**Stone-carving robot cell: product brief**

**Who and why**
- We carve marble for sculptors and restorers, and we build and maintain our own workshop equipment.
- Roughing by hand takes weeks and wears people out. We need a robot arm with a water-cooled cutting spindle that carves upright slabs.
- Volume: 40 cells a year.

**The work**
- Slab: 1,800 high × 800 × 180 mm, 700 kg uncut.
- Both faces and the edges are carved in one clamping. The lowest 200 mm may stay uncut.
- Cutting force: 500 N in any direction at the tool's tip.
- Spindle: 20 kW, up to 10,000 rpm.
- Water at the cut: 10 l/min.
- Other tools of up to 205 kg must fit the same arm.

**Motion**
- The three main axes turn at 130°/s.
- The tool returns to a point within 0.1 mm.

**Place and environment**
- Stands on a plain workshop floor, without anchors or a foundation.
- Floor space for frame and stone: 4.5 × 3.6 m. The arm's swing may go beyond it.
- Mass without stone: under 5,500 kg.
- Water and marble grit all day. The arm is sealed to IP67.

**Must fit**
- Tool flange: ISO 9409-1-160-11-M12.
- Tool tapers: ISO 7388, size 40.
- Our control cabinet: 400 V three-phase. Cabinet, booth and tool rack are separate projects.

**Cost**
- Aim: €140,000 a cell in materials, bought parts and labour.
- Our own fitters must be able to service it with ordinary tools.

---

**What the slab asks for**

The slab is tall and thin, and 500 N at its top edge tips it with 500 × 1.8 = 900 Nm. Its own weight holds only 7,000 × 0.09 = 630 Nm, so it must be clamped. Four steel angles grip its foot, drawn together by two M16 tie rods and held in T-slots. They stand 127 mm high, inside the 200 mm that may stay uncut.

The spindle lies across the last axis, its line 358 mm from the wrist centre and its tip 410 mm along that line. At the tip, 500 N therefore makes up to 500 × 0.544 = 272 Nm at the wrist.

**Turn the stone, not the arm**

With a fixed slab, the wrist would have to stand 410 mm behind the far face. That is 2,130 mm from the shoulder, for an arm that spans 1,636. A longer arm or a floor track would cost more than a turntable, so the stone turns. The bought rotary drive gives 2,500 Nm, against 500 × 0.41 = 205 Nm from a cut at the slab's edge.

The table's axis is 1,930 mm from the arm's. The shoulder is 1,465 mm above the floor, close to the slab's mid-height of 1,435. The farthest place is the middle of the slab's narrow top, which the tool works level, from either face. With the head turned to the side, the wrist is then 1,538 mm from the shoulder. Pointing straight down, the tool would not reach it.

**One frame under both**

Anchoring arm and table separately would need a foundation, and a new calibration after every move. Instead, both stand on one welded frame of 200 × 120 × 10 box beam with eight levelling feet.

With the arm stretched sideways, the payload tips the cell about its feet with 205 × 9.81 × 1.23 = 2.5 kNm, and wrist and forearm add about 2 kNm. Frame, riser and table hold it down with about 2,300 × 9.81 × 0.91 = 20.5 kNm. The riser is a spun cone of 15 mm steel, 1,440 mm across its skirt, which bears on two cross beams and two middle beams.

**A parallelogram keeps the load off the shoulder**

With a motor at the elbow, the shoulder would carry the payload at full stretch, 200 mm beyond the wrist: 205 × 9.81 × 1.836 = 3,690 Nm, plus that motor. I drive the forearm from the shoulder line instead, through a 500 mm crank and a 700 mm rod. The lower arm then feels the payload only over its own length: 205 × 9.81 × 0.7 = 1,410 Nm. Both heavy motors stay on the turning frame.

The price is rod force when the linkage folds. At 20° between the arms and the drive's peak of 14,000 Nm, the rod carries 14,000 / (0.5 × sin 20°) = 82 kN. That makes about 45 MPa on average beside the bores of its eyes, but the peak at the bore's edge is higher. The forks on crank and elbow housing are the harder places, so their prongs run well into the bodies behind them. Fatigue of eyes and forks must be worked out before release.

**Motors, ratios and what is left over**

Axes 1 to 3 share one 6 kW motor of 28.6 Nm and 4,500 rpm, which keeps spares and cost down. At 130°/s, a ratio of 203.5 asks for 4,410 rpm, so there is little room for a higher one.

| Axis | Rated torque | Working |
|---|---|---|
| 1 | 4,690 Nm | 28.6 × 193 × 0.85 |
| 2, 3 | 4,940 Nm | 28.6 × 203.5 × 0.85 |
| 4 | 1,190 Nm | 16.7 × 74.2 × 0.96 |
| 5 | 1,230 Nm | about 16.7 × 88.3 × 0.83 |
| 6 | 650 Nm | 9.5 × 81 × 0.85 |

Axis 2 is the tight one: by estimate, holding everything at full payload takes practically all of its rating. The 80 kg spindle head frees (205 − 80) × 9.81 × 0.7 = 860 Nm, and cutting needs only 500 × 0.7 = 350.

Axis 5 carries the head's 80 × 9.81 × 0.36 = 280 Nm and 272 from cutting, less than half its rating. So does axis 4 with the head out to one side. Axis 6 sees 500 × 0.41 = 205 Nm from cutting.

Axes 1, 2, 3 and 6 use bought cycloidal reducers, whose own main bearings carry the joint. The structure needs only machined seats for them and, at the shoulder, one ball bearing between lower arm and crank.

**Taking the play out of the wrist**

Axes 4 and 5 have spur gears, and their backlash would show at the tool. Boring the centres closely enough would be slow and costly. Instead, the layshaft of axis 4 sits in two eccentric bushes with 0.2 mm throw, turned from outside with the case shut. The idler of axis 5 is pushed into both meshes and clamped on a friction washer. Ground rings set the preload of their tapered bearings.

**Stopping a runaway axis**

Wings on lower arm and crank meet polyurethane buffers 225 mm from the axis, 2° past the working range. Peak torque puts 14,000 / 0.225 = 62 kN on a buffer 100 mm across, or 8 MPa. A tipping post stops axis 1, so that it can still pass half a turn each way. Peak torque alone puts 12,000 / 0.32 = 38 kN on it, and it has no buffer, so its strength against a swinging arm has yet to be calculated.

**Grit, water and cables**

Gear rooms are sealed and run in oil. Soft shafts get cassette seals that bring their own hardened sleeve. Spray will enter the open fork and cable windows, so those hollows have drains.

Power and signal cables enter at the base's tail and rise through axis 1 in a 94 mm bore. Water and air come up through the riser and never enter the room with the boards. Spindle services hang in a 75 mm hose on a spring reel. Four nozzles of 2 mm bore share 10 l/min, which gives jets of about 13 m/s.

**Making forty a year**

The cost aim rules out die tooling and housings milled from solid. The large bodies are sand-cast ductile iron, which damps better than steel and forms hollow sections with cores. They need draft, 4 mm of stock on machined faces, and bearing seats in line so that they can be ground in one setting. Shoulder, gear and wrist covers are sand-cast aluminium. Frame plates, brackets and table plates are laser-cut steel. The faces that carry the arm and the table drive are milled after welding, because welding pulls them out of flat. Gears are hobbed, case-hardened and ground. Spindle, table drive, motors, reducers, bearings and seals are bought.

**Building and servicing it**

1. Weld, face, paint and level the frame.
2. Join turning frame, first reducer and base, and bolt them to the riser.
3. Lower arm and crank go in together between the cheeks. Reducers, covers and motors follow from outside.
4. Build elbow and wrist on the bench. Hang the elbow and pin the rod. Draw the wrist's cables through the forearm and plug them in, then bolt on the wrist.
5. Pull in the other cables, then fit spindle, hose and table.

The gears of motors 1, 2, 3 and 6 slide on by hand over keys and are clamped by a centre screw, so no press force passes the motor bearings. Gauge-pin seats at each of the arm's six axes let a fitter find zero again.

**Check against the brief**

- Slab in one clamping: met, with the top worked from the sides; wrist at 1,538 of 1,636 mm, clamps 127 mm high.
- 205 kg payload: not shown, even if the tool's centre lies within 300 mm of the flange's. With practically no margin on axis 2, the holding torques of axes 2 and 3 need a sum with the finished masses. If it exceeds their rating, the arm must get lighter or the motors stronger.
- 500 N: met on torque at wrist and table. Axis 2 has 860 − 350 = 510 Nm left by estimate, so it waits for the same sum; stiffness under the cut to be tested.
- 130°/s: within the motors' speed in short moves, at 4,410 of 4,500 rpm; whether such large reducers may turn at 21.7 rpm is for their maker to confirm. Lifting the full payload at that speed asks 4,940 × 2.27 / 0.85 = 13 kW of a 6 kW motor, so it cannot go on for long.
- 0.1 mm: missed on axis 5, otherwise to be tested. There are no encoders at the outputs, so it rests on the reducers. The weak spot is axis 5: its bought gearbox has 3 arcmin of play, which the gears after it cut to about 1. That is still 0.15 mm at the tool's tip whenever the load changes sides. Axis 5 needs a gearbox with at most 1 arcmin of play, which leaves 0.15 / 3 = 0.05 mm; it will cost more, and as few right-angle gearboxes are so tight, a maker must confirm that one can be had that fits the wrist.
- Spindle, flange, taper and 400 V: met, with a 400 V spindle of 20 kW, 10,000 rpm and ISO 40, and eleven M12 threads on a 160 mm circle.
- 10 l/min: nozzles sized; to be tested.
- IP67: to be tested.
- Floor space: met, 4.05 × 3.25 m with the table turning. One side beam carries a cross beam that runs out 1.42 m and takes much of that width.
- No foundation: met at rest, with 4.5 kNm tipping against 20.5. Axes 2 and 3 can brake with up to 14 kNm each, so an emergency stop needs its own tipping and sliding sum before the frame is released.
- Mass: budgeted at 4,140 kg without stone. The finished steelwork may bring it to about 4,700, still under 5,500; to be weighed.
- 40 a year: the processes suit it, but hours per cell and shop capacity are still to be worked out.
- Ordinary tools: met for motors, covers, hoses and spindle. Missed inside the elbow, where shafts and nuts need pin and hook spanners and the tube gear goes on hot. Would you accept these spanners, a bearing heater and a puller in your fitters' kit? Doing without them means a new elbow design.
- €140,000: not costed; it needs the hours per cell and quotes for castings and bought parts before release.

Some limits remain for the controller. It keeps the two arms 20° to 160° apart, the hose from winding up and the arm off its own cell. It also guards axis 5, because beyond 105° the spindle's plates can touch the wrist.

**Still open**

The model that follows doesn't contain these yet:
- Tighter gearbox for axis 5: holds up release, since the wrist is cast round it.
- Elbow tools: your answer is needed before release; only a no changes the model.
- Sums for the holding torques of axes 2 and 3, the post of axis 1, fatigue of the rod's eyes and forks, and an emergency stop: due before release; only a failed one changes the model.

design.py (build123d, millimetres) builds the pieces and their assembly, and ends with product, the parts list, where each made piece names the folder of its shop programs. Its other words: bodies: what moves as one, the first standing still; joins: how the copies of a body hold; joints: a tree, each at 0 in the pose drawn; after: joints that move first; stops: copies that meet at the end of a range; loops: pins that close a linkage; couples: gears, screws, belts and cables; followers: pushed along until they touch; cables: drawn only; order: each copy with the way it comes from, and how far; show: about six seconds of the product at work; pushed: stays until it is moved on; limbs: a latch, tab or flap that bends as part of its piece; carries: the load of its use; yearly: how many are made in a year; spec: the ratings, loads, sizes and flows of such a product; drives: what moves each axis; tools: tool points with their payload. Part 1 of 5:

FILE: design.py
"""Stone-carving cell: a six-axis parallelogram robot with a wet spindle, on one floor frame with its rotary table."""

import math
from bisect import bisect
from contextlib import contextmanager
from functools import cache, partial
from itertools import accumulate
from typing import NamedTuple

from build123d import *


# ---------------------------------------------------------------- axes
FOOT_Z = 650                                  # top of the riser
SHOULDER_X, SHOULDER_Z = SHOULDER = (300, 815)
LOWER_ARM, CRANK, FOREARM_Z, FOREARM, HAND = 700, 500, 280, 893, 200
ROD_Y = -50
TABLE_X, TABLE_Z = 1930, 535
SPINDLE_X = 158                               # from the tool flange to the spindle's line
POSE = {"axis 1": -12.5, "axis 2": 54, "axis 3": 38, "axis 4": 8, "axis 5": -13, "axis 6": 85, "table": -23}
RANGE = {"axis 1": (-180, 180), "axis 2": (-42, 85), "axis 3": (-20, 120), "axis 4": (-300, 300),
         "axis 5": (-120, 120), "axis 6": (-360, 360), "table": (-180, 180)}

# ---------------------------------------------------------------- fits and standards
STOCK, DRAFT = 4, 1.5                         # on cast faces that are machined; degrees
CLOSE, SLIP, EASY = 0.03, 0.06, 0.24          # off a pilot that centres a gear, off any other pilot, and off a large spigot
TIGHT, FIRM, LEAD_IN = 0.02, 0.05, 0.8        # onto a pressed shaft, and onto a large or driving one; at a seat's mouth
GASKET, SQUEEZED, SHIM = 2, 1.6, 0.2          # flat rubber, free and fitted; a friction washer
BACKLASH, SETTING_RING = 0.01, 2              # off each tooth of a mesh that has been set; a ring that is ground to set two tapered bearings
SEAL_SLEEVE, SEAL_GAP = 1, 0.5                # in a cassette seal: its sleeve's wall, and the gap round its flinger
PRESSURE_ANGLE = 20
DOWEL_PLAY, DOWEL_RUN = 0.02, 1               # a dowel in a slot: across it, and each way along it
TOOLING = 8.5                                 # holes by which a casting is screwed to the fixture
PITCH = {3: 0.5, 4: 0.7, 5: 0.8, 6: 1, 8: 1.25, 10: 1.5, 12: 1.75, 14: 1.5, 16: 2, 18: 1.5, 20: 2.5, 24: 3, 32: 1.5, 36: 2, 50: 1.5, 110: 2, 120: 2}
CLEAR = {3: 3.4, 4: 4.5, 6: 6.6, 8: 9, 10: 11, 12: 13.5, 16: 17.5, 20: 22, 24: 26, 32: 32.5}
HEAD = {3: 5.5, 4: 7, 6: 10, 8: 13, 10: 16, 12: 18, 16: 24, 20: 30}


class Bore(NamedTuple):
    """A round cut from one side, between two levels: a seat, a spot face or, round an island, a spigot or groove."""
    side: str
    d: float
    top: float
    floor: float
    at: tuple = (0, 0)
    cored: float = 0
    fit: bool = False
    island: float = 0


def groove(side, bore, level, at=(0, 0)):
    """The seat of an O-ring of 2.62 in a face: 3.5 wide and 2 deep."""
    return Bore(side, bore + 7, level, level - int(side[0] + "2"), at, island=bore)


def seat_for(outer):
    """The bore, N7, that grips a bearing's outer ring."""
    return outer - (CLOSE if outer > 100 else TIGHT)


def in_line(cuts, *sizes):
    """Of a casting's cuts, the seats of these sizes, which are ground in one setting."""
    return [cut for cut in cuts if isinstance(cut, Bore) and cut.fit and cut.d in sizes]


class Holes(NamedTuple):
    """Drilled holes from one side. how: "drill", "tap" or "ream"; jig: made on the drill press; frame: whose side it is, for slanted holes."""
    side: str
    points: list
    d: float
    top: float
    depth: float
    how: str = "drill"
    jig: bool = False
    frame: Location = Location()


def zero_seat(side, at, level):
    """A seat for a gauge pin. Each axis has one on both of its links, and is at zero when one flat gauge lies along both pins"""
    return Holes(side, [at], 6, level, 6, "ream", True)


class DowelSlot(NamedTuple):
    """A short blind slot that points toward the other dowel of its pair."""
    side: str
    at: tuple
    toward: tuple
    d: float
    top: float
    depth: float

    @property
    def width(self):
        return self.d + DOWEL_PLAY

    @property
    def ends(self):
        return circle_of(2, 2 * DOWEL_RUN, math.degrees(math.atan2(self.toward[1] - self.at[1], self.toward[0] - self.at[0])), self.at)


def dowel_seats(side, first, second, d, top, depth):
    """What goes over two dowels: a reamed hole sets its place and a slot its angle, however far apart the dowels stand"""
    return [Holes(side, [first], d, top, depth, "ream"), DowelSlot(side, second, first, d, top, depth)]


class Flat(NamedTuple):
    """A joint face, milled all over between two corners."""
    side: str
    level: float
    low: tuple
    high: tuple


class Panel(NamedTuple):
    """A flat of sheet: corners (u, v, radius), holes (u, v, d) or slots (u, v, d, length, angle), and what is bent from it."""
    corners: list
    holes: list = []
    folds: list = []


class Fold(NamedTuple):
    """A bend along the edge a to b; its panel lies to the left, with u along the edge. The inside radius is one thickness, unless given."""
    a: tuple
    b: tuple
    angle: float
    panel: Panel
    radius: float = 0


class Gear(NamedTuple):
    module: float
    teeth: int
    shift: float
    z0: float
    z1: float
    backlash: float = BACKLASH

    @property
    def tip(self):
        return self.module * (self.teeth + 2 + 2 * self.shift)


class RingGroove(NamedTuple):
    """The groove for a retaining ring, from the diameter of its shaft or bore to that of its floor."""
    d: float
    floor: float
    z0: float
    z1: float


class Stop(NamedTuple):
    """An end stop: the end of the range (-1 or 1), the line on the link that then runs through the buffer's middle, and how far across its block reaches into the cheek."""
    axis: str
    way: int
    angle: float
    root: float

    @property
    def side(self):
        return math.copysign(1, self.root)

    @property
    def on_frame(self):
        return Pos(SHOULDER_X, 0, SHOULDER_Z) * Rot(0, RANGE[self.axis][self.way > 0] + self.way * OVERRUN + self.angle, 0)


class Stub(NamedTuple):
    """A motor's shaft end, with its key (DIN 6885: width, height, length) and its centre thread (DIN 332: size, depth)."""
    d: float
    length: float
    key_size: tuple
    screw: int
    depth: float

    @property
    def end(self):
        return -MOTOR_PILOT - self.length

    @property
    def key(self):
        return (*self.key_size, self.d / 2, self.end + self.length / 2)

    @property
    def screw_seat(self):
        return self.end - 2 * self.screw


class Motor(NamedTuple):
    name: str
    label: str
    side: float
    corner: float
    length: float
    flange: float
    pilot: float
    circle: float
    screw: int
    shaft: float
    grams: int
    stub: Stub = None


class Reducer(NamedTuple):
    name: str
    label: str
    d: float
    pilot: float
    flange: tuple
    length: float
    carrier: float
    bore: float
    case_holes: list
    case_screw: int
    out_holes: list
    out_screw: int
    grams: int


def circle_of(count, d, start=0.0, at=(0, 0), angles=()):
    """Points on a bolt circle, evenly spaced or at the given angles."""
    turns = map(math.radians, angles or [start + 360 * k / count for k in range(count)])
    return [(at[0] + d / 2 * math.cos(a), at[1] + d / 2 * math.sin(a)) for a in turns]


def polar(r, angle, at=(0, 0)):
    return circle_of(1, 2 * r, angle, at)[0]


def grid(us, vs):
    return [(u, v) for u in us for v in vs]


def about(at, points):
    return [(at[0] + u, at[1] + v) for u, v in points]


def oblong(u0, v0, u1, v1, r=0):
    return [(u0, v0, r), (u1, v0, r), (u1, v1, r), (u0, v1, r)]


def sized(points, d):
    return [(u, v, d) for u, v in points]


def other_hand(panel, length):
    """The mirror image of a panel, on a fold of that length."""
    return Panel(*([(length - p[0], *p[1:]) for p in points] for points in panel[:2]))


def centres(a, b):
    return a.module * (a.teeth + b.teeth) / 2


# ---------------------------------------------------------------- bought drives
MAIN_MOTOR = Motor("Main motor", "AC servomotor 400 V 6 kW, 28.6 Nm, to 4500 rpm, with 24 V brake and resolver", 190, 42, 235, 16, 130, 230, 10, 40, 27000, Stub(32, 40, (10, 8, 32), 12, 28))
WRIST_MOTOR = Motor("Wrist motor", "AC servomotor 400 V 3.5 kW, 16.7 Nm, to 3000 rpm, with 24 V brake and resolver", 126, 36, 220, 12, 110, 145, 8, 30, 13500)
TILT_MOTOR = WRIST_MOTOR._replace(name="Tilt motor", label=WRIST_MOTOR.label + ", keyed shaft", stub=Stub(24, 40, (8, 7, 32), 8, 19))
HAND_MOTOR = Motor("Hand motor", "AC servomotor 400 V 2 kW, 9.5 Nm, to 3000 rpm, with 24 V brake and resolver", 100, 28, 200, 10, 80, 115, 6, 20, 8000, Stub(19, 32, (6, 6, 25), 6, 16))
MOTOR_PILOT, HUB_GAP = 4, 1                   # a motor's pilot stands out so far, and the hub on its shaft stays so far from it
SHAFT_END, SHANK, CROSS_PIN = 20, 30, -10     # motor 4's hollow shaft stands out so far, takes its pinion's bonded shank so deep, and is pinned to it there
SHANK_D, BOND_GAP, CROSS_PIN_D, DRAW_SCREW = 20, 0.02, 6, {12: 45, 6: 25}
WAIST_REDUCER = Reducer("Waist reducer", "hollow cycloidal reducer, size 500C, 4900 Nm, with centre gear and pinion, 193:1",
                        510, 440, (20, 70), 140, 380, 140, circle_of(24, 476, 7.5), 12, circle_of(12, 310, 15), 16, 160000)
ARM_REDUCER = Reducer("Arm reducer", "cycloidal reducer, size 700N, 7000 Nm, with input gear, 203.5:1",
                      395, 340, (60, 95), 123, 290, 46, circle_of(16, 368, 11.25), 12, circle_of(12, 236, 15), 16, 96000)
HAND_REDUCER = Reducer("Hand reducer", "cycloidal reducer, size 100N, 1000 Nm, with input gear, 81:1",
                       190, 158, (36, 61), 81, 130, 32, circle_of(12, 175, 15), 8, circle_of(6, 72), 12, 12000)
CENTRE_GEAR, WAIST_PINION, GEAR_HUB = 310, 60, 50      # pitch diameters; the hub of a main motor's gear
WAIST_RATIO, ARM_RATIO, HAND_RATIO, BEVEL_RATIO = 37.34, 203.5, 81, 28
ARM_SCREW_SEAT = 96                           # from an arm reducer's output face to its screws' heads
OIL_WAY, CARRIER_DOWEL = (0, -120), polar(48, 30)      # through the waist reducer's carrier; in the hand reducer's
PLUG_D, PLUG_THREAD, PLUG_LENGTH = 23, 10, 52          # a wrist motor's connector, M23 x 1

# ---------------------------------------------------------------- floor frame, riser and table
BEAM_W, BEAM_H, BEAM_WALL, BEAM_R, BEAM_TOP = 120, 200, 10, 15, 250      # EN 10210
FRAME_X, FRAME_HALF = (-1150, 2780), 830
INNER_HALF = FRAME_HALF - BEAM_W
CROSS_X, OUTRIGGER_X = (-1090, -400, 400, 1090, 2720), -430
FEET_X, FORK_X, PAD_X, LIFT_X = (-1060, 40, 1130, 2690), (-465, 400), (-880, 850), (-965, 2565)
FOOT_PLATE_Z, GUSSET_GAP, FOOT_STUD = 70, 120, (0, 80)
FORK_GUARD = (40, 3, 390)                     # side, wall, length
BEAM_CAP = 6, Panel(oblong(-BEAM_W / 2, -BEAM_H / 2, BEAM_W / 2, BEAM_H / 2, BEAM_R))
BEAM_PAD = 12, Panel(oblong(-90, -80, 90, 80, 6), sized(grid((-60, 60), (-40, 40)), 18))
FOOT_PLATE = 25, Panel([(-90, 0), (90, 0), (90, 135, 15), (-90, 135, 15)])
FOOT_THREAD = Holes("+Z", [FOOT_STUD], 24, FOOT_PLATE[0], 32, "tap", True)
FOOT_GUSSET = 12, Panel([(0, 0), (120, 0), (120, 15), (25, 143), (0, 143)])
BAY_X, BAY_LENGTH = (CROSS_X[2] + CROSS_X[3]) / 2, CROSS_X[3] - CROSS_X[2] - BEAM_W      # the bay before the riser: a middle beam, and a grating on each side of it
GRATING_HALF, GRATING_Z = (INNER_HALF - BEAM_W / 2) / 2, 230
GRATING = 12, Panel(oblong(-BAY_LENGTH / 2, -GRATING_HALF, BAY_LENGTH / 2, GRATING_HALF), [(u, v, 34, 190, 90) for u, v in grid(range(-240, 241, 60), (-210, 0, 210))])
LIFT_BOSS = [(70, 0), (70, 60)], [(24, 0), (24, 60)]
RISER_WALL, RISER_BEND = 15, 30
RISER_SEAT = 32                                               # the top plate, as faced
RISER_DRAIN = 100                                             # the way of the water and air tubes, and out for what leaks from them
RISER_PATH = [(RISER_DRAIN / 2, RISER_WALL), (517, RISER_WALL), (705, 218), (705, FOOT_Z - RISER_SEAT - BEAM_TOP)]       # inside of the shell, from its top down
FOOT_BOLTS = circle_of(12, 800, angles=[q + s * a for q in (0, 180) for s in (1, -1) for a in (37.5, 52.5, 65)])
FOOT_DOWELS, RISER_EARTH = circle_of(2, 808, 27), (-415, 225)
RISER_TOP = 35, Panel(oblong(-500, -500, 500, 500, 500), [(0, 0, 600)])
RISER_CLAMPS = Holes("+Z", circle_of(8, 640), TOOLING, RISER_TOP[0], 36, jig=True)
RISER_CUTS = [RISER_CLAMPS, Bore("+Z", 1010, RISER_TOP[0], RISER_SEAT, island=690), Holes("+Z", FOOT_BOLTS, 24, RISER_SEAT, 39, "tap", True),
              Holes("+Z", FOOT_DOWELS, 20, RISER_SEAT, 21, "ream", True), Holes("+Z", [RISER_EARTH], 6, RISER_SEAT, 13, "tap", True)]
BEARER_Z, DRUM_R, DRUM_WALL, DRUM_H = 70, 650, 6, 390
DRIVE_FEET, TABLE_BOLTS, DRIVE_CABLE_X, DRUM_DRAINS = circle_of(8, 640, 22.5), circle_of(6, 400), -450, circle_of(8, 1140, 22.5)
SEAT_PLATE, FACED, DRIVE_PILOT, FLANGE_PILOT = 25, 20, 560, 180      # the drive's two seats are faced after welding, each round a spigot
DRUM_BEARER = 20, Panel([(-300, -INNER_HALF), (300, -INNER_HALF), (665, -520, 30), (665, 520, 30), (300, INNER_HALF), (-300, INNER_HALF), (-665, 520, 30), (-665, -520, 30)],
                        [(0, 0, 500), (DRIVE_CABLE_X, 0, 60), *sized(DRUM_DRAINS, 100)])
TABLE_GUSSET, TABLE_GUSSET_Y = (20, Panel([(0, 0), (200, 0), (200, 25), (70, 148), (0, 148)])), 480
DRIVE_SEAT = SEAT_PLATE, Panel(oblong(-360, -360, 360, 360, 360), [(0, 0, 480)])
SEAT_CLAMPS = Holes("+Z", circle_of(8, 520), TOOLING, SEAT_PLATE, 26, jig=True)
DRIVE_SEAT_CUTS = [SEAT_CLAMPS, Bore("+Z", 730, SEAT_PLATE, FACED, island=DRIVE_PILOT - EASY, fit=True), Holes("+Z", DRIVE_FEET, 16, FACED, 25, "tap", True)]
TABLE_HUB = SEAT_PLATE, Panel(oblong(-290, -290, 290, 290, 290), [(0, 0, 80)])
HUB_CLAMPS = Holes("+Z", circle_of(8, 130), TOOLING, SEAT_PLATE, 26, jig=True)
TABLE_HUB_CUTS = [HUB_CLAMPS, Bore("+Z", 590, SEAT_PLATE, FACED, island=FLANGE_PILOT - EASY, fit=True), Holes("+Z", TABLE_BOLTS, CLEAR[20], FACED, 21, jig=True)]
TABLE_HALF, TABLE_CORNER, SLOT_X, SLOT_END = 700, 45, (-535, -325, -160, 160, 325, 535), 135


def slotted(width, slots=SLOT_X):
    """The table's outline, with its slots running in from two edges."""
    far, near = TABLE_HALF, TABLE_HALF - TABLE_CORNER
    half = [(-near, -far), *(c for x in slots for c in [(x - width / 2, -far), (x - width / 2, -SLOT_END, width / 2), (x + width / 2, -SLOT_END, width / 2), (x + width / 2, -far)]),
            (near, -far), (far, -near), (far, near)]
    return half + [(-c[0], -c[1], *c[2:]) for c in half]


# T-slots 22, DIN 650: the throat is in the top, the chamber of 38 x 16 in the bed, and the floor closes it, so that the water leaves at the table's edge
TABLE_TOP = 20, Panel(slotted(22), sized(TABLE_BOLTS, 34))
TABLE_BED = 16, Panel(slotted(38), sized(TABLE_BOLTS, CLEAR[20]))
TABLE_FLOOR = 10, Panel(slotted(0, ()), sized(TABLE_BOLTS, CLEAR[20]))
TABLE_T = TABLE_TOP[0] + TABLE_BED[0] + TABLE_FLOOR[0]
DRIVE_Z = BEARER_Z + DRUM_BEARER[0] + FACED
DRIVE_H = TABLE_Z - TABLE_T - FACED - DRIVE_Z
SLAB_W, SLAB_T, SLAB_FOOT = 800, 180, 170
SLAB_WAVES = [(165, 0, 0, 0, 170), (265, 60, 10, -40, 80), (415, -40, 20, 75, 60), (575, 65, 20, 0, 50), (700, 60, 30, 45, 44), (860, 45, 42, 50, 40),
              (1000, 42, 30, 15, 32), (1200, 30, 30, 42, 24), (1420, 5, 25, 48, 18), (1630, 12, 25, 40, 12), (1830, 28, 28, 28, 8)]   # height; sway at three places; thickness
ANGLE_X, ANGLE_L, ANGLE_BEND, TIE_X, TIE_Z, T_BOLT_Y = 242.5, 470, 12, 440, 75, 210
ANGLE_HEEL = 10 + ANGLE_BEND
CLAMP_ANGLE = 10, Panel(oblong(-ANGLE_L / 2, -205, ANGLE_L / 2, 0), [(u, SLAB_T / 2 + ANGLE_HEEL - T_BOLT_Y, 22, 90, 90) for u in (SLOT_X[3] - ANGLE_X, SLOT_X[4] - ANGLE_X)]
                        + [(s * ANGLE_L / 4, -178, 18, 150, 0) for s in (1, -1)],
                        [Fold((-ANGLE_L / 2, 0), (ANGLE_L / 2, 0), 90, Panel(oblong(0, 0, ANGLE_L, 105), [(u, TIE_Z - ANGLE_HEEL, 18, 100, 0) for u in (75, ANGLE_L - 75)]), ANGLE_BEND)])

# ---------------------------------------------------------------- base (origin: axis 1, on the foot)
BASE_TOP, BASE_PARTING, FOOT_SEAT = 185, 12, 76
BASE_SECTION = [(0, -STOCK), (429.5, -STOCK), (430, BASE_PARTING), (427.5, 95, 6), (372, 98, 40), (222, 142, 20), (212, BASE_TOP + 9), (0, BASE_TOP + 9)]
BASE_ROOM = [(0, -50), (378, -50), (380, BASE_PARTING), (377, 66, 15), (196, 108, 20), (186, 146, 6), (48, 146), (46, 240), (0, 240)]
TAIL_X, TAIL_HALF, TAIL_TOP, TAIL_WALL, PANEL_Z = (-700, -300), 170, 215, 12, 113
GUARD_Z, GUARD_SCREWS = 247, grid((-650, -500), (-110, 110))
BASE_PADS = circle_of(4, 600, angles=(-100, -20, 20, 115))
# The post is the stop of axis 1. The frame's lug tips it over in its socket, so that the axis passes half a turn each way before the post bears on the socket's end.
POST_X, POST_Y, POST_PIVOT, POST_LEAN, POST_HALF, POST_PIN, SOCKET_Z = 35, 330, 50, 15, 30, 20, (16, 128)
SYNC_POST = 50, Panel([(-POST_HALF, -POST_HALF, POST_HALF), (POST_HALF, -POST_HALF, POST_HALF), (POST_HALF, 255, 10), (40, 275), (40, 300), (15, 320), (-15, 320), (-40, 300), (-40, 275), (-POST_HALF, 255, 10)])
POST_EYE = Holes("+Z", [(0, 0)], POST_PIN + 0.2, SYNC_POST[0], 51, jig=True)
STOP_LUG = (46, 332, 300)                     # on the turning frame: width, reach, underside
BASE_EARTHS = [Holes("-X", [(126, 177)], 6, -650, 13, "tap", True), Holes("+Z", [(-610, 135)], 6, TAIL_TOP, 13, "tap", True)]
BASE_DRAIN = Holes("-Y", [(OIL_WAY[0], 168)], 14, -218, 12, "tap", True)
CABLE_TUBE_D = 108
BASE_CLAMPS = Holes("+Z", BASE_PADS, TOOLING, 134, 58, jig=True)
BASE_PLUGS = BASE_CLAMPS._replace(d=10, how="tap")
TAIL_FACE = Flat("-X", TAIL_X[0], (-163, PANEL_Z - 98), (163, PANEL_Z + 98))      # a cast pad, milled for the plate's gasket
PANEL_SCREWS = grid(range(-150, 151, 75), (-86, 86)) + [(-150, 0), (150, 0)]
# A rubber transit shuts the cable way, so that the room of the boards and sockets is sealed from the bell, through which the water tubes run
WAY_HALF, WAY_Z, WAY_R, TRANSIT_X = 60, (28, 76), 15, (-422, -382)
TRANSIT = [(12, 62, 18), (-12, 62, 18), (-36, 62, 18), (38, 41, 16), (18, 41, 16), (-2, 41, 16), (36, 62, 18), (-22, 41, 10), (-40, 41, 8)]      # six motors, spindle, resolvers, brakes
BASE_CUTS = [
    BASE_PLUGS, TAIL_FACE,
    Bore("-Z", 870, -STOCK, 0, cored=750), Bore("-Z", 350, 146, 150, cored=92),
    Bore("+Z", 440, BASE_TOP + 9, BASE_TOP + 5, cored=92), Bore("+Z", WAIST_REDUCER.carrier, BASE_TOP + 5, BASE_TOP, cored=92, fit=True),
    Bore("+Z", CABLE_TUBE_D, BASE_TOP, 155, cored=92, fit=True),
    Holes("+Z", WAIST_REDUCER.out_holes, CLEAR[16], BASE_TOP, 37, jig=True),
    *(Bore("+Z", 62, 101, FOOT_SEAT, p) for p in FOOT_BOLTS), Bore("+Z", 70, 114, 93, (360, 0)), Holes("+Z", GUARD_SCREWS, 8, GUARD_Z, 16, "tap"),
    Holes("+Y", [(POST_X, POST_PIVOT)], POST_PIN, 429, 150, "ream", True), Holes("+Y", [(POST_X, SOCKET_Z[0] + 7)], 10, 429, 75, jig=True),
    Holes("+Z", [OIL_WAY], 10, BASE_TOP, 20, jig=True), BASE_DRAIN._replace(d=12.5, depth=105, how="drill"), BASE_DRAIN,
    Holes("-Z", FOOT_DOWELS, 20, 0, 21, "ream", True), *BASE_EARTHS, zero_seat("+X", (0, 172), 216.5),
    Holes("+Z", FOOT_BOLTS, 25, FOOT_SEAT, FOOT_SEAT + 2, jig=True),
    Holes("-X", [(u, PANEL_Z + v) for u, v in PANEL_SCREWS], 6, TAIL_X[0], 14, "tap", True)]
CABLE_TUBE = [(CABLE_TUBE_D - 3 * SLIP, 0), (CABLE_TUBE_D - 3 * SLIP, 30), (105, 30), (105, 285)], [(94, 0), (94, 285)]
GUARD_HALF, GUARD_X, GUARD_NOSE, GUARD_SLOPE, GUARD_LAP = 432, (-835, -450), 390, 7, 3.5
GUARD_SIDE = Panel([(0, 0), (375, 0), (375, 6), (385, 6), (385, -4), (780, 43), (780, 238, 5), (0, 238, 5)], sized([(765, 78), (765, 200)], CLEAR[8]))
TAIL_GUARD = 4, Panel([(GUARD_X[0], -GUARD_HALF), (GUARD_X[1], -GUARD_HALF), (GUARD_X[1], GUARD_HALF), (GUARD_X[0], GUARD_HALF)], sized(GUARD_SCREWS, CLEAR[8]), [
    Fold((GUARD_X[0], GUARD_HALF), (GUARD_X[0] + 375, GUARD_HALF), -90, GUARD_SIDE),
    Fold((GUARD_X[0] + 375, -GUARD_HALF), (GUARD_X[0], -GUARD_HALF), -90, other_hand(GUARD_SIDE, 375)),
    Fold((GUARD_X[1], GUARD_HALF), (GUARD_X[1], -GUARD_HALF), -GUARD_SLOPE,
         Panel([(0, 0), (2 * GUARD_HALF, 0), (2 * GUARD_HALF + GUARD_LAP, 40), (2 * GUARD_HALF + GUARD_LAP, GUARD_NOSE), (GUARD_HALF + 300, GUARD_NOSE, 5), (GUARD_HALF + 195, 155, 250),
                (GUARD_HALF - 195, 155, 250), (GUARD_HALF - 300, GUARD_NOSE, 5), (-GUARD_LAP, GUARD_NOSE), (-GUARD_LAP, 40)]))])
POWER_AT, SPINDLE_AT, SIGNAL_AT, SIGNAL_SCREWS = (-113, 0), (-60, -26), (-64, 50), grid((-13.5, 13.5), (-13.5, 13.5))
HEAVY_SOCKETS = {"Power socket": (POWER_AT, 130), "Spindle socket": (SPINDLE_AT, 83)}      # EN 175301-801 housings 24 B and 10 B: place, length between the screws


def socket_screws(length):
    return grid((-16, 16), (-length / 2, length / 2))


def socket_window(length, at=(0, 0), play=0):
    return oblong(at[0] - 17.5 - play, at[1] + 9 - length / 2 - play, at[0] + 17.5 + play, at[1] + length / 2 - 9 + play, 3)


BUTTON_HOLE, BUTTONS = 12.4, [(u, 62) for u in range(10, 121, 22)]
# The battery sits outside the plate under a cover of its own, so that it is changed with the 24 V on and the room of the 400 V sockets shut
BATTERY_AT, BATTERY_SIZE, BATTERY_SCREWS, BATTERY_COVER_SCREWS, BATTERY_LEAD = (68, -20), (70, 64, 36), [(-40, 0), (40, 0)], grid((-56, 56), (-25, 25)), (26, 6)
EARTH_AT, PANEL_T = (45, 42), 6
BOARD_SIZE, BOARD_AT, BOARD_HOLES, SPACER = (120, 90, 1.6), (68, -16), grid((-55, 55), (-40, 40)), 20
PANEL_RIM = oblong(-160, -95, 160, 95, 14)
CONNECTION_PLATE = PANEL_T, Panel(PANEL_RIM, sized(PANEL_SCREWS, CLEAR[6]) + sized(BUTTONS, BUTTON_HOLE) + [(*SIGNAL_AT, 29), (*BATTERY_LEAD, 9)]
                                  + [socket_window(length, at, 0.5) for at, length in HEAVY_SOCKETS.values()])
PLATE_THREADS = [Holes("+Z", [p for at, length in HEAVY_SOCKETS.values() for p in about(at, socket_screws(length))], 4, PANEL_T, 8, "tap", True), Holes("+Z", [EARTH_AT], 6, PANEL_T, 9, "tap", True),
                 Holes("+Z", about(BOARD_AT, BOARD_HOLES) + about(BATTERY_AT, BATTERY_SCREWS) + about(SIGNAL_AT, SIGNAL_SCREWS), 3, PANEL_T, 8, "tap", True),
                 Holes("+Z", about(BATTERY_AT, BATTERY_COVER_SCREWS), 4, PANEL_T, 8, "tap", True)]
PLATE_GASKET = GASKET, Panel(PANEL_RIM, sized(PANEL_SCREWS, CLEAR[6]) + [oblong(-140, -76, 140, 76, 14)])

# ---------------------------------------------------------------- turning frame (origin as for the base)
RING_Z, RING_R, RIB_R, DECK = BASE_TOP + WAIST_REDUCER.flange[1], 268, 296, (385, 418)
CHEEK_Y, CHEEK_R, COVER_Y, OUTPUT_Y = (225, 325), 272, 329, 195
EAR, PEG_Y, LUG, CABLE_EYE, PAD_HOLE, CHEEK_BOSS = (-140, 990), -398, (355, 1098), (285, 500), (455, 1055), (72, 632)
MOTOR_1_ANGLE, MOTOR_1_Z = 125, 430
MOTOR_1_AT = polar((CENTRE_GEAR + WAIST_PINION) / 2, MOTOR_1_ANGLE)
COVER_SCREWS, COVER_SPIGOT, COVER_H, COVER_SEAT = circle_of(16, 440, 11.25), 400, 36, 12
MOTOR_RING, COVER_RING, CASE_RING = 152, 411, 114      # bores of the O-rings
CASE_SEAT_Y = OUTPUT_Y + ARM_REDUCER.flange[0]
DECK_CLAMPS = Holes("+Z", [*grid([-270], (-150, 150)), *grid([285], (-98, 98)), *grid((-296, 296), (-38, 38))], TOOLING, DECK[1], 36, jig=True)
CHEEK_CLAMPS = [Holes(side, [*grid([105], (470, 530, 590)), (390, 470), (410, 515), (430, 560)], TOOLING, s * CHEEK_Y[1], 48, jig=True) for side, s in (("+Y", 1), ("-Y", -1))]
CHEEK_DRAINS = Holes("-Z", grid([370], (-268, 268)), 20, DECK[0] - 3, 30, jig=True)      # out for the spray that enters the cheeks' windows
DECK_PLUGS = Holes("+Z", [(-110, -165), (170, 110)], 18, DECK[1], 36, "tap", True)
# What runs up through axis 1, by place and diameter: the cables of motors 1 to 6 and of the spindle, round the sleeve of tubes
BUNDLE = [(*circle_of(7, 56, 90)[k], d) for k, (_, _, d) in zip((2, 0, 4, 1, 5, 6, 3), TRANSIT)] + [(0, 0, 21)]
ENTRY_THREADS = Holes("+Z", circle_of(4, 150, MOTOR_1_ANGLE + 45), 6, MOTOR_1_Z, 13, "tap")
# Just past each end of its range, a wing on the lower arm or the crank meets a buffer on a block of the cheek.
# A drive's peak torque puts 8 MPa on it, and the 1.7 kJ of a falling arm take a third of its height
BUFFER_D, BUFFER_H, BUFFER_STUD, BUFFER_LEVER, BUFFER_Y, OVERRUN = 100, 80, 30, 225, 158, 2
STOPS = [Stop("axis 2", -1, -66, 242), Stop("axis 2", 1, 77, 296), Stop("axis 3", -1, -146, -296), Stop("axis 3", 1, -36, -242)]
# Block and wing are each a pad with a rib behind it; their corners are given away from the buffer's face, and out from the axis
STOP_BLOCK, BLOCK_Y = [(0, 173, 4), (45, 173, 6), (45, 204, 5), (100, 204, 8), (100, 240, 8), (45, 240, 5), (45, 267, 6), (0, 279, 4)], 108
WING_PAD, WING_Y, WING_RIB, RIB_Y = [(0, 100), (0, 275, 4), (32, 275, 6), (36, 100)], (112, OUTPUT_Y + 3), [(20, 100), (20, 272), (130, 200), (90, 40)], (132, 176)
BUFFER_SEATS = [Holes("-X" if stop.way > 0 else "+X", [(stop.side * BUFFER_Y, BUFFER_LEVER)], 12, stop.way * BUFFER_H / 2, BUFFER_STUD + 2, "tap", True, stop.on_frame) for stop in STOPS]
CHEEK_WINDOW, CHANNEL_AT = oblong(160, 455, 370, 545, 20), (290, 460)
HATCH_AT, HATCH_SCREWS = (325, 522), grid((-30, 30), (-20, 20))
HATCH_THREADS = Holes("+Z", about(HATCH_AT, HATCH_SCREWS), 4, 3, 5, "tap", True)
CHEEK_THREADS = Holes("+Y", [(456, 600), (394, 426), (160, 426), (90, 446), (90, 600)], 6, CHEEK_Y[1], 13, "tap", True)
CHEEK_COVER = 3, Panel([(145, 414, 4), (402, 414, 4), (472, 612, 4), (442, 612), (SHOULDER_X, 512, 240), (158, 612), (78, 612, 4), (78, 434, 4), (145, 434, 4)],
                       sized(CHEEK_THREADS.points, CLEAR[6]) + [(*HATCH_AT, 24, 80, 0)])
COVER_HATCH = 3, Panel(oblong(-52, -28, 52, 28, 4), sized(HATCH_SCREWS, CLEAR[4]))
COVER_CHANNEL = 2, Panel(oblong(-75, -21, 75, 21), [], [Fold((-75 * s, 21 * s), (75 * s, 21 * s), 90, Panel(oblong(0, 0, 150, 11))) for s in (1, -1)])
FRAME_CUTS = [
    DECK_CLAMPS, *CHEEK_CLAMPS, CHEEK_DRAINS, DECK_PLUGS, ENTRY_THREADS, CHEEK_THREADS, Holes("-Y", [EAR], 12, PEG_Y, 20, "tap", True), Holes("+Y", [PAD_HOLE], 12, CHEEK_Y[1] - 34, 20, "tap", True),
    zero_seat("+X", (0, 312), RIB_R), zero_seat("+X", (236, SHOULDER_Z), SHOULDER_X + CHEEK_R), zero_seat("+Z", (SHOULDER_X, -236), SHOULDER_Z + CHEEK_R), *BUFFER_SEATS,
    Bore("-Z", 560, RING_Z - STOCK, RING_Z, cored=430), Bore("-Z", WAIST_REDUCER.pilot, RING_Z, RING_Z + 28, cored=430, fit=True),
    Holes("-Z", WAIST_REDUCER.case_holes, 12, RING_Z, 24, "tap"),
    Bore("+Z", 266, MOTOR_1_Z + STOCK, MOTOR_1_Z, MOTOR_1_AT, 120), Bore("+Z", MAIN_MOTOR.pilot, MOTOR_1_Z, MOTOR_1_Z - 8, MOTOR_1_AT, 120, True),
    groove("+Z", MOTOR_RING, MOTOR_1_Z, MOTOR_1_AT),
    Bore("+Z", 180, MOTOR_1_Z + STOCK, MOTOR_1_Z, cored=112), Bore("+Z", 130, MOTOR_1_Z, MOTOR_1_Z - 12, cored=112, fit=True),
    Holes("+Z", circle_of(4, MAIN_MOTOR.circle, MOTOR_1_ANGLE + 45, MOTOR_1_AT), 10, MOTOR_1_Z, 22, "tap"),
    *(cut for side, s in (("+Y", 1), ("-Y", -1)) for cut in (
        Bore(side, 490, s * (COVER_Y + STOCK), s * COVER_Y, SHOULDER, 390), Bore(side, COVER_SPIGOT, s * COVER_Y, s * (COVER_Y - 12), SHOULDER, 390, True),
        Bore(side, 398, s * (COVER_Y - 12), s * (CASE_SEAT_Y + STOCK + 1), SHOULDER, 390), Bore(side, 398, s * (CASE_SEAT_Y + STOCK + 1), s * CASE_SEAT_Y, SHOULDER, 330),
        Bore(side, ARM_REDUCER.pilot, s * CASE_SEAT_Y, s * (CHEEK_Y[0] - 1), SHOULDER, 330, True),
        groove(side, COVER_RING, s * COVER_Y, SHOULDER),
        Holes(side, about(SHOULDER, ARM_REDUCER.case_holes), 12, s * CASE_SEAT_Y, 18, "tap"),
        Holes(side, about(SHOULDER, COVER_SCREWS), 10, s * COVER_Y, 22, "tap"),
        Holes(side, [(-160, 406), (60, 406)], 20, s * 332, 30, "tap", True)))]
SHOULDER_SEATS = in_line(FRAME_CUTS, ARM_REDUCER.pilot, COVER_SPIGOT)
OIL_PLUGS = circle_of(3, 350, angles=(90, 160, 275))
COVER_SECTION = [(60, 12), (150, 12, 10), (186, 2, 3), (187, -9), (203.5, -9), (204, -STOCK), (234, -STOCK), (233, 20, 5), (195, 24, 30), (140, 32, 10), (134, COVER_H + STOCK), (60, COVER_H + STOCK)]
PLUG_SEAT = 32
PLUG_THREADS = Holes("+Z", OIL_PLUGS, 18, PLUG_SEAT, 36, "tap", True)
COVER_CUTS = [
    Bore("-Z", 420, -9, -5, cored=360), Bore("-Z", 480, -5, 0, island=COVER_SPIGOT - CLOSE, fit=True),
    Bore("+Z", 290, COVER_H + STOCK, COVER_H, cored=116), Bore("+Z", MAIN_MOTOR.pilot, COVER_H, 11, cored=116, fit=True),
    groove("+Z", MOTOR_RING, COVER_H),
    *(Bore("+Z", 18, 25, COVER_SEAT, p) for p in COVER_SCREWS), Holes("+Z", COVER_SCREWS, CLEAR[10], COVER_SEAT, 13),
    Holes("+Z", circle_of(4, MAIN_MOTOR.circle, 45), 10, COVER_H, 17, "tap"), PLUG_THREADS]

# ---------------------------------------------------------------- lower arm, crank and rod (origin: the shoulder)
LOWER_ARM_ROWS = [(-122, -122, 122, -96, 165, 6, 0), (20, -120, 135, -96, 165, 6, 0), (150, -75, 185, -96, 165, 6, 0), (290, -48, 212, -105, 164, 6, 0),
                  (400, -48, 195, -128, 158, 6, 0), (520, -58, 150, -146, 150, 7, 0), (620, -70, 108, -148, 148, 8, 0), (690, -78, 82, -148, 148, 8, 0), (778, -78, 78, -148, 148, 8, 0)]
ARM_WALL, EAR_Y, ARM_HUB_Y, LUG_HALF = 16, (95, 150), -100, 90
CROTCH_Z, CROTCH_R = 570, 80                  # between the ears, the front wall ends in a U
CROTCH_WALL = [(155, 500), (200, 500), (200, 670), (40, 670)]      # behind the U, that wall thickens toward the ears
ELBOW, LANE_Y = (0, LOWER_ARM), 52            # the middle of the cables that run up the arm
APRON_EDGE, APRON_SLOPE, APRON_HALF, APRON_DROP, APRON_PAD_Y = (274, 233), 36, 250, 810, (-140, 172)
APRON_PAD_V = (160, 240)
APRON_PADS = [polar(30, 270 - APRON_SLOPE, polar(v, 180 - APRON_SLOPE, APRON_EDGE)) for v in APRON_PAD_V]
ARM_CLAMP_AT = [(60, 200), (95, 440)]
ARM_CLAMPS = [Holes("+Y", ARM_CLAMP_AT, TOOLING, 168, 50, jig=True), Holes("-Y", ARM_CLAMP_AT[:1], TOOLING, -101, 40, jig=True), Holes("-Y", ARM_CLAMP_AT[1:], TOOLING, -140, 40, jig=True)]
# Spray that enters at the fork or the cable window leaves by these holes, one of which is lowest in any pose. Cast walls shut it off from bearing and reducer
ARM_DRAINS, DRAIN_D, DRAIN_Y, HUB_WALLS = [(0, 105), (0, 140), (0, 175), (0, 210), (250, 90)], 36, 80, (-55, 146)      # height on the arm, and way out from straight up
WING_CLAMP = Holes("+Y", [(232, 112)], TOOLING, WING_Y[1], 88, jig=True)
LOWER_ARM_CUTS = [
    *ARM_CLAMPS, WING_CLAMP, zero_seat("+X", (185, 0), 165),
    Bore("+Y", 345, OUTPUT_Y + 9, OUTPUT_Y + 5, cored=190), Bore("+Y", ARM_REDUCER.carrier, OUTPUT_Y + 5, OUTPUT_Y, cored=190, fit=True),
    Holes("+Y", ARM_REDUCER.out_holes, 16, OUTPUT_Y, 28, "tap", True),
    Bore("-Y", 240, ARM_HUB_Y - STOCK, ARM_HUB_Y, cored=150), Bore("-Y", 180, ARM_HUB_Y, ARM_HUB_Y + 29, cored=150, fit=True),      # the crank's bearing floats in it
    *(cut for side, s in (("+Y", 1), ("-Y", -1)) for cut in (
        Bore(side, 140, s * (EAR_Y[1] + STOCK), s * EAR_Y[1], ELBOW, 64), Bore(side, seat_for(90), s * EAR_Y[1], s * 105, ELBOW, 64, True),
        Bore(side, 80, s * 105, s * (EAR_Y[0] - 1), ELBOW, 64, True), Holes(side, APRON_PADS, 8, APRON_PAD_Y[s > 0], 16, "tap")))]
EAR_SEATS = in_line(LOWER_ARM_CUTS, seat_for(90))
CRANK_ROWS = [(60, -190, -118, -140, 135, 5, 0), (160, -188, -114, -116, 108, 5, 0), (250, -178, -104, -92, 80, 5, 0), (340, -148, -42, -72, 60, 5, 0),
              (420, -118, 10, -60, 56, 6, 0), (480, -113, 13, -57, 57, 6, 0), (557, -113, 13, -57, 57, 6, 0)]
FORK_HALF, FORK_GAP, PIN_D = 65, 68, 60
PRONG_ROOT, PRONG_ROOT_Z = [(-470, 11), (-340, 7, 90), (-255, -120), (-470, -60)], (50, -55)      # it ties the fork's inner prong to the crank, past the rod's gap
CRANK_BOSSES = [(-415, -128), (-365, -147)]
V_RING = (190, 8)                             # shaft and fitted width of the ring that shuts the gap between crank and lower arm
CRANK_CLAMPS = Holes("-Y", [(-195, -50), (-195, 45)], TOOLING, -190, 82, jig=True)


def fork_cuts():
    """The eye that takes a rod pin, on the crank and on the elbow housing."""
    at, left, right = (-CRANK, 0), ROD_Y + FORK_HALF, ROD_Y - FORK_HALF
    return [Bore("+Y", 104, left + STOCK, left, at, 50), Bore("-Y", 104, right - 2 * STOCK, right, at, 50),
            Bore("+Y", PIN_D, left, ROD_Y + FORK_GAP / 2 - 1, at, 50, True), Bore("-Y", PIN_D, right, ROD_Y - FORK_GAP / 2 + 1, at, 50, True)]


FORK_SEATS = in_line(fork_cuts(), PIN_D)
CRANK_CUTS = [
    CRANK_CLAMPS, zero_seat("+Z", (0, -185), 162),
    Bore("-Y", 335, -OUTPUT_Y - 9, -OUTPUT_Y - 5, cored=190), Bore("-Y", ARM_REDUCER.carrier, -OUTPUT_Y - 5, -OUTPUT_Y, cored=190, fit=True),
    Holes("-Y", ARM_REDUCER.out_holes, 16, -OUTPUT_Y, 28, "tap", True),
    Bore("+Y", 150, ARM_HUB_Y + 32, ARM_HUB_Y + 28, cored=70), Bore("+Y", 165, ARM_HUB_Y + 28, ARM_HUB_Y, island=120 + TIGHT, fit=True), *fork_cuts()]
ROD_HALF, ROD_EYE, ROD_DEPTH = 28, 112, 66
ROD_CLAMPS = Holes("+Z", [(100, 0), (LOWER_ARM - 100, 0)], TOOLING, 14, 30, jig=True)
ROD_EYES = [((0, 0), "+Z", 1), ((LOWER_ARM, 0), "-Z", -1)]      # their shoulders face opposite ways, and so locate the rod
ROD_CUTS = [ROD_CLAMPS] + [cut for at, side, s in ROD_EYES for cut in (
    Bore("-Z", 124, -ROD_HALF - STOCK, -ROD_HALF, at, 68), Bore("+Z", 124, ROD_HALF + STOCK, ROD_HALF, at, 68), Bore(side, seat_for(80), s * ROD_HALF, -s * 20, at, 68, True))]
ROD_PIN = [(78, -7), (78, 0), (PIN_D - SLIP, 0), (PIN_D - SLIP, 45), (50 + TIGHT, 45), (50 + TIGHT, 84), (44 - SLIP, 84), (44 - SLIP, 122)], [(0, 90), (10.2, 90), (10.2, 96), (12, 96), (12, 122)]
PIN_PULLER = Holes("-Z", [(0, 0)], 10, ROD_PIN[0][0][1], 16, "tap", True)
PIN_SLEEVE = [(PIN_D - SLIP, 85), (PIN_D - SLIP, 130), (78, 130), (78, 137)], [(44, 85), (44, 124), (13.5, 124), (13.5, 137)]
ELBOW_SHAFT = [(36, 20), (36, 48), (32, 48), (32, 54), (50 - SLIP, 54), (50 - SLIP, LUG_HALF), (60, LUG_HALF), (60, 104), (50 + TIGHT, 104), (50 + TIGHT, 135), (46, 135), (46, 138), (50, 138), (50, 150)], []
SHAFT_SPANNER = Holes("+Z", [(-14, 0), (14, 0)], 8, 150, 10, jig=True)
ELBOW_CAP = [(90 + 3 * TIGHT, -8), (90 + 3 * TIGHT, 0), (112, 0), (112, 6), (92, 8), (84, 16)], [(78, -8), (78, 6), (0, 6)]
CAP_CENTRE = Holes("+Z", [(0, 0)], 8, ELBOW_CAP[0][-1][1], 4, jig=True)

# ---------------------------------------------------------------- elbow housing and forearm (origin: the elbow)
MOTOR_PINION, FIRST_WHEEL = Gear(1.5, 13, 0.3, -57, -33, 0.03), Gear(1.5, 112, -0.3, 0, 20, 0.03)
SECOND_PINION, TUBE_GEAR = Gear(2.5, 13, 0.3, -315, -269), Gear(2.5, 112, -0.3, -312, -272)
TUBE_AT = (0, FOREARM_Z)
LAYSHAFT_ANGLE = -20
LAYSHAFT_AT = polar(centres(SECOND_PINION, TUBE_GEAR), LAYSHAFT_ANGLE, TUBE_AT)

# The layshaft's cups sit in two eccentric bushes, whose stems come out through housing and cover. With the case shut, a pin in each stem turns it and shows its throw;
# both are set alike until the pinion runs on the tube gear without play, and a nut clamps each bush to its wall
BUSH_D, BUSH_SEAT, BUSH_FLOOR, BUSH_THROW, BUSH_TURN = 60, 15, 7, 0.2, LAYSHAFT_ANGLE + 90
BUSH_BORE, BUSH_PLAY, BUSH_WALL, STEM_D, STEM_END, NUT_SEAT, NUT_WELL = seat_for(47), 0.01, 8, 12, -37, 24, 30
BUSH_AT = polar(BUSH_THROW, BUSH_TURN, LAYSHAFT_AT)
LAYSHAFT_BUSH = ([(STEM_D, STEM_END), (STEM_D, -12), (9.4, -12), (9.4, -BUSH_FLOOR), (BUSH_D - BUSH_PLAY, -BUSH_FLOOR), (BUSH_D - BUSH_PLAY, BUSH_SEAT)],
                 [(0, -2), (41, -2), (41, 0), (46.5, 0), (46.5, BUSH_SEAT - 1), (48.5, BUSH_SEAT)])      # as bored, before the seat is ground off centre
BUSH_GROOVE, STEM_HOLE = RingGroove(BUSH_D + 1, BUSH_D - 4.2, -5.5, -2), Holes("+X", [(0, STEM_END + 4)], 4, STEM_D / 2, STEM_D + 1, jig=True)
MOTOR_4_AT = polar(centres(MOTOR_PINION, FIRST_WHEEL), 0, LAYSHAFT_AT)
CASE_FRONT, CASE_FLOOR, CASE_RIM, NOSE_X, TUBE_END, HUB_END = -205, -235, -300, 170, 403, -440
CASE_CORNER = (262, 305)
CASE_RIB, CASE_RIB_ANGLE = [(CASE_FRONT - 2, 112), (-110, 112), (CASE_FRONT - 2, 178)], 47      # from the barrel to the case's front
CASE_OUTLINE = [(*TUBE_AT, 172), (*LAYSHAFT_AT, 114), (*MOTOR_4_AT, 90), (*CASE_CORNER, 66)]
CASE_ROOM = [(*TUBE_AT, 148), (*LAYSHAFT_AT, 91), (*MOTOR_4_AT, 63), (*CASE_CORNER, 40)]
CASE_SCREWS = [*circle_of(6, 320, at=TUBE_AT, angles=(70, 107, 144, 181, 218, 255)), polar(103, 275, LAYSHAFT_AT), polar(77, -40, MOTOR_4_AT), polar(53, 35, CASE_CORNER), (185, 386)]
BRACKET_LUG_X, BRACKET_SCREWS, LIFT_LUG = (-296, -270), [(-178, 110), (-178, 155)], (245, 408)
DRESS_Z, DRESS_SCREWS = 462, grid((-140, 20), (-55, 55))
BRACKET_THREADS = Holes("+X", BRACKET_SCREWS, 10, BRACKET_LUG_X[1], 30, "tap", True)
CASE_CLAMPS = Holes("+X", [LIFT_LUG], TOOLING, BRACKET_LUG_X[1], 28, jig=True)
LEVER_CLAMP_AT, WEB_CLAMP_AT = [(-270, 10)], [(30, 125), (30, 80), (-130, 30), (-70, 30)]
LEVER_CLAMPS = [Holes("+Y", LEVER_CLAMP_AT, TOOLING, 13, 24, jig=True), Holes("-Y", LEVER_CLAMP_AT, TOOLING, -100, 44, jig=True),
                Holes("+Y", WEB_CLAMP_AT, TOOLING, 86, 24, jig=True), Holes("-Y", WEB_CLAMP_AT, TOOLING, -86, 24, jig=True)]
LEVER_BLEND = [(-160, 118, 15), (-242, 113, -60)]      # under the gear case, the lever's top sweeps up into the web
PRONG_LAP = 150                               # from the pin, the fork's prongs run on along the lever so far, past the rod's gap
PRONG_TAIL = (-250, 0, 38)                    # the right prong stands proud of the lever, so it runs on to here
PRONG_RAMP = [(-335, ROD_Y - FORK_HALF + 1), (-225, -80)]      # and slopes down into the lever's side
WEB_R = 74                                    # the web's rim, round the elbow
# Spray that enters the web's windows leaves by these holes: the angle of axis 3 at which they point down, and their places along the rim
WEB_DRAINS = [Holes("-Z", grid(places, [0]), 20, -WEB_R, 24, jig=True, frame=Rot(0, -angle, 0)) for angle, places in ((0, [0]), (36, [0]), (71, [0, 165]))]
CASE_PLUGS = Holes("+X", [(262, 326), (148, 154)], 18, CASE_FRONT, 36, "tap", True)
CASE_DOWELS = [polar(160, 200, TUBE_AT), polar(77, -10, MOTOR_4_AT)]
TUBE_SEATS = [Bore("-X", seat_for(165), CASE_FLOOR, CASE_FLOOR + 29, TUBE_AT, 150, True), Bore("+X", seat_for(220), NOSE_X, 110, TUBE_AT, 206, True)]
MOTOR_4_SEAT = [Bore("+X", 169, CASE_FRONT + STOCK, CASE_FRONT, MOTOR_4_AT, 100), Bore("+X", NUT_SEAT, CASE_FRONT + STOCK, CASE_FRONT, BUSH_AT), groove("+X", CASE_RING, CASE_FRONT, MOTOR_4_AT)]
ELBOW_CUTS = [
    CASE_CLAMPS, *LEVER_CLAMPS, *WEB_DRAINS, CASE_PLUGS, zero_seat("+Z", (155, 0), FOREARM_Z + 127),
    Flat("-X", CASE_RIM, (-176, 104), (335, 456)), Holes("-X", CASE_DOWELS, 8, CASE_RIM, 12, "ream"),
    Bore("-X", BUSH_D, CASE_FLOOR, CASE_FRONT - BUSH_WALL, BUSH_AT, fit=True), Holes("-X", CASE_SCREWS, 8, CASE_RIM, 20, "tap"),
    Holes("+X", [BUSH_AT], CLEAR[STEM_D], CASE_FRONT, BUSH_WALL + 1, jig=True),
    Bore("+X", 270, NOSE_X + STOCK, NOSE_X, TUBE_AT, 206), *TUBE_SEATS, *MOTOR_4_SEAT,
    *(cut for side, s in (("+Y", 1), ("-Y", -1)) for cut in (
        Bore(side, 130, s * (LUG_HALF + STOCK), s * LUG_HALF, cored=24), Bore(side, 50, s * LUG_HALF, s * 52, cored=24, fit=True), Holes(side, [(0, 0)], 36, s * 52, 36, "tap"))),
    *fork_cuts(),
    Bore("-X", WRIST_MOTOR.pilot, CASE_FLOOR, CASE_FRONT + 1, MOTOR_4_AT, 100, True),
    Holes("+X", circle_of(4, WRIST_MOTOR.circle, 45, MOTOR_4_AT), 8, CASE_FRONT, 16, "tap", True),
    Holes("+Z", DRESS_SCREWS, 10, DRESS_Z, 20, "tap", True), BRACKET_THREADS]
GEAR_COVER_H, GEAR_COVER_SEAT, HUB_SCREWS = 62, CASE_RIM - 34, circle_of(4, 180, 45)
COVER_CUP = -335
COVER_NUT = COVER_CUP - BUSH_FLOOR - BUSH_WALL
GEAR_COVER_CUTS = [
    Flat("+X", CASE_RIM, (-176, 104), (335, 456)), Bore("+X", 92, -316, -320, LAYSHAFT_AT), Bore("+X", BUSH_D, -320, COVER_CUP - BUSH_FLOOR, BUSH_AT, fit=True),
    Bore("-X", NUT_WELL, CASE_RIM - GEAR_COVER_H, COVER_NUT, BUSH_AT), Holes("-X", [BUSH_AT], CLEAR[STEM_D], COVER_NUT, BUSH_WALL + 1, jig=True),
    Bore("+X", 125, -346, -358, TUBE_AT, 108, True), *dowel_seats("+X", *CASE_DOWELS[::-1], 8, CASE_RIM, 12),
    Bore("-X", 220, HUB_END - STOCK, HUB_END, TUBE_AT, 150), Holes("-X", about(TUBE_AT, HUB_SCREWS), 6, HUB_END, 16, "tap"),
    *(Bore("-X", 15, GEAR_COVER_SEAT - 1, GEAR_COVER_SEAT, p) for p in CASE_SCREWS), Holes("-X", CASE_SCREWS, CLEAR[8], GEAR_COVER_SEAT, 35, jig=True)]
HUB_GLAND = 24                                # the cables of motors 5 and 6 enter so far above and below the axis
HUB_GLANDS = circle_of(2, 2 * HUB_GLAND, 90)
HUB_LID = 3, Panel(oblong(-98, -98, 98, 98, 98), sized(HUB_SCREWS, CLEAR[6]) + sized(HUB_GLANDS, CLEAR[32]))
HUB_GASKET = GASKET, Panel(HUB_LID[1].corners, sized(HUB_SCREWS, CLEAR[6]) + [(0, 0, 160)])
# The rear cone's own nut clamps it, cold, against a ground ring on the tube's shoulder, which sets the preload. The tube gear then goes on hot against
# a shoulder of its own, clear of that nut; its fit alone carries the peak torque
SHRINK, GEAR_SHOULDER, CONE_SHOULDER = 0.08, -252, CASE_FLOOR + 29 + SETTING_RING
CONE_NUT = [(138, GEAR_SHOULDER + 1), (138, CASE_FLOOR)], [(120, GEAR_SHOULDER + 1), (120, CASE_FLOOR)]      # slimmer than a stock nut, to clear the first wheel
NUT_SPANNER = Holes("-Z", circle_of(6, 129), 5, GEAR_SHOULDER + 1, 8, jig=True)
FOREARM_TUBE = ([(100, -364), (100, -334), (110, -334), (110, -313), (106, -313), (106, -308), (110 + SHRINK, -308), (110 + SHRINK, GEAR_SHOULDER),
                 (120, GEAR_SHOULDER), (120, -237), (116, -237), (116, -233), (120 + FIRM, -233), (120 + FIRM, CONE_SHOULDER), (130, CONE_SHOULDER),
                 (146, 95), (156, 108), (160 + FIRM, 108), (160 + FIRM, 148), (180, 148), (180, 381), (236, 381), (236, TUBE_END), (180 - EASY, TUBE_END), (180 - EASY, TUBE_END + 6)],
                [(80, -364), (80, -235), (102, -190), (124, 95), (136, 120), (136, 155), (160, 180), (160, TUBE_END + 6)])
WRIST_SCREWS = circle_of(12, 208, 15)
TUBE_HOLES = Holes("+Z", WRIST_SCREWS, CLEAR[12], TUBE_END, 23, jig=True)
TUBE_ZERO = zero_seat("+Y", (0, 176), 90)
TUBE_KEY, LAY_KEY = (28, 10, 50, 55, -280), (8, 7, 20, 13, -247)      # DIN 6885 (a low one in the hollow tube): width, height, length; shaft's radius; place
TUBE_GEAR_BLANK = [(TUBE_GEAR.tip, -312), (TUBE_GEAR.tip, -272), (134, -272), (134, GEAR_SHOULDER)], [(110, -312), (110, GEAR_SHOULDER)]
TUBE_GEAR_HOLES = Holes("+Z", circle_of(8, 200, 22.5), 40, TUBE_GEAR.z1, 42, jig=True)
LAYSHAFT = [(25 + TIGHT, COVER_CUP), (25 + TIGHT, SETTING_RING - 320), (27, SETTING_RING - 320), (27, -315), (SECOND_PINION.tip, -315), (SECOND_PINION.tip, -269), (27.5, -269), (27.5, -258),
            (26 + FIRM, -258), (26 + FIRM, CASE_FLOOR), (25 + TIGHT, CASE_FLOOR), (25 + TIGHT, -221)], []
FIRST_WHEEL_BLANK = [(FIRST_WHEEL.tip, 0), (FIRST_WHEEL.tip, 20), (44, 20), (44, 23)], [(26, 0), (26, 23)]
MOTOR_PINION_BLANK = [(MOTOR_PINION.tip, -57), (MOTOR_PINION.tip, -33), (16.5, -33), (16.5, -27), (17.5, -23), (SHANK_D - BOND_GAP, -SHAFT_END), (SHANK_D - BOND_GAP, SHANK - SHAFT_END)], []
PINION_HOLE = Holes("+X", [(0, CROSS_PIN)], CROSS_PIN_D, SHANK_D / 2, SHANK_D + 2, "ream", True)

# ---------------------------------------------------------------- dress on the elbow housing
DRESS_PLATE = 8, Panel([(65, -200, 8), (65, 80, 8), (20, 150), (20, 290, 8), (-150, 290), (-185, 335, 8), (-395, 335, 8), (-430, 240), (-560, 240, 8), (-560, -200, 8)], sized(DRESS_SCREWS, CLEAR[10]))
DRESS = {"Junction box": ([(-385, 125)], (190, 200)), "Valve block": ([(-190, 100), (-330, -70)], (70, 60)), "Regulator": ([(5, -140), (-120, -140), (-510, -50)], (50, 50)),
         "Hose clamp": ([(-20, 225)], (40, 104)), "Hose reel": ([(-290, 310)], (150, 150)), "Flow meter": ([(-530, 0)], (24, 28))}      # places; foot between the two screws
DRESS_THREADS = Holes("+Z", [(x + s * (foot[0] / 2 + 8), y) for places, foot in DRESS.values() for x, y in places for s in (1, -1)], 6, 8, 11, "tap", True)
REEL_MOUTH, HOSE_RING, RING_WAY, HOOK_ENDS, STOP_BALL, CORD = (-205, 372, 512), (300, 235, 385), (0.07, -0.8, 0.6), (60, 120), 90, 3
BULKHEAD = [(-295, 80), (-240, 80), (-295, 135), (-240, 135), (-190, 64)]
CABLE_BRACKET = 4, Panel([(-335, 40, 8), (-160, 40, 8), (-160, 180), (-335, 180)], sized(BRACKET_SCREWS, CLEAR[10]) + sized(BULKHEAD, CLEAR[32]),
                         [Fold((-335, 180), (-160, 180), 90, Panel([(0, 0), (175, 0), (175, 170, 6), (150, 170, 6), (0, 25)]))])

# ---------------------------------------------------------------- wrist (origin: the wrist centre)
NECK_X, GEARBOX_X, BULKHEAD_X = TUBE_END - FOREARM, -430, -215
WRIST_ROWS = [(NECK_X - STOCK, -119, 119, -119, 119, 2, 0), (-465, -120, 120, -120, 121, 2.1, 0), (-400, -122, 122, -124, 142, 2.8, 0), (-320, -123, 123, -138, 152, 3.6, 0),
              (-220, -123, 123, -152, 154, 5, 0), (-110, -120, 120, -154, 154, 6, 0), (-10, -118, 118, -154, 154, 6, 0), (118, -118, 118, -154, 154, 6, 0)]
WRIST_GAP, WRIST_FLOOR, WRIST_FACE, NECK_PAD, NECK_PAD_Y = 104, 140, 156, (-465, 0), 128
TILT_GEAR, IDLER, TILT_PINION = Gear(4, 41, 0.3, 143, 177), Gear(4, 44, -0.3, 143, 177), Gear(4, 13, 0.3, 142, 178)
PINION_SPLINE = Gear(1.5, 22, 0.3, -5, 50)      # the gearbox's coupling teeth, basic rack ISO 53, a push fit on their flanks
# The idler stands beside the line of the other two gears, and its pin floats 1 on its screws: it is pushed into both meshes until their play is gone, and clamped on a friction washer.
IDLER_RISE, IDLER_Y = 8, 145
IDLER_LINE, PINION_LINE = (math.degrees(math.asin(IDLER_RISE / centres(IDLER, gear))) for gear in (TILT_GEAR, TILT_PINION))
IDLER_AT = polar(centres(TILT_GEAR, IDLER), 180 - IDLER_LINE)
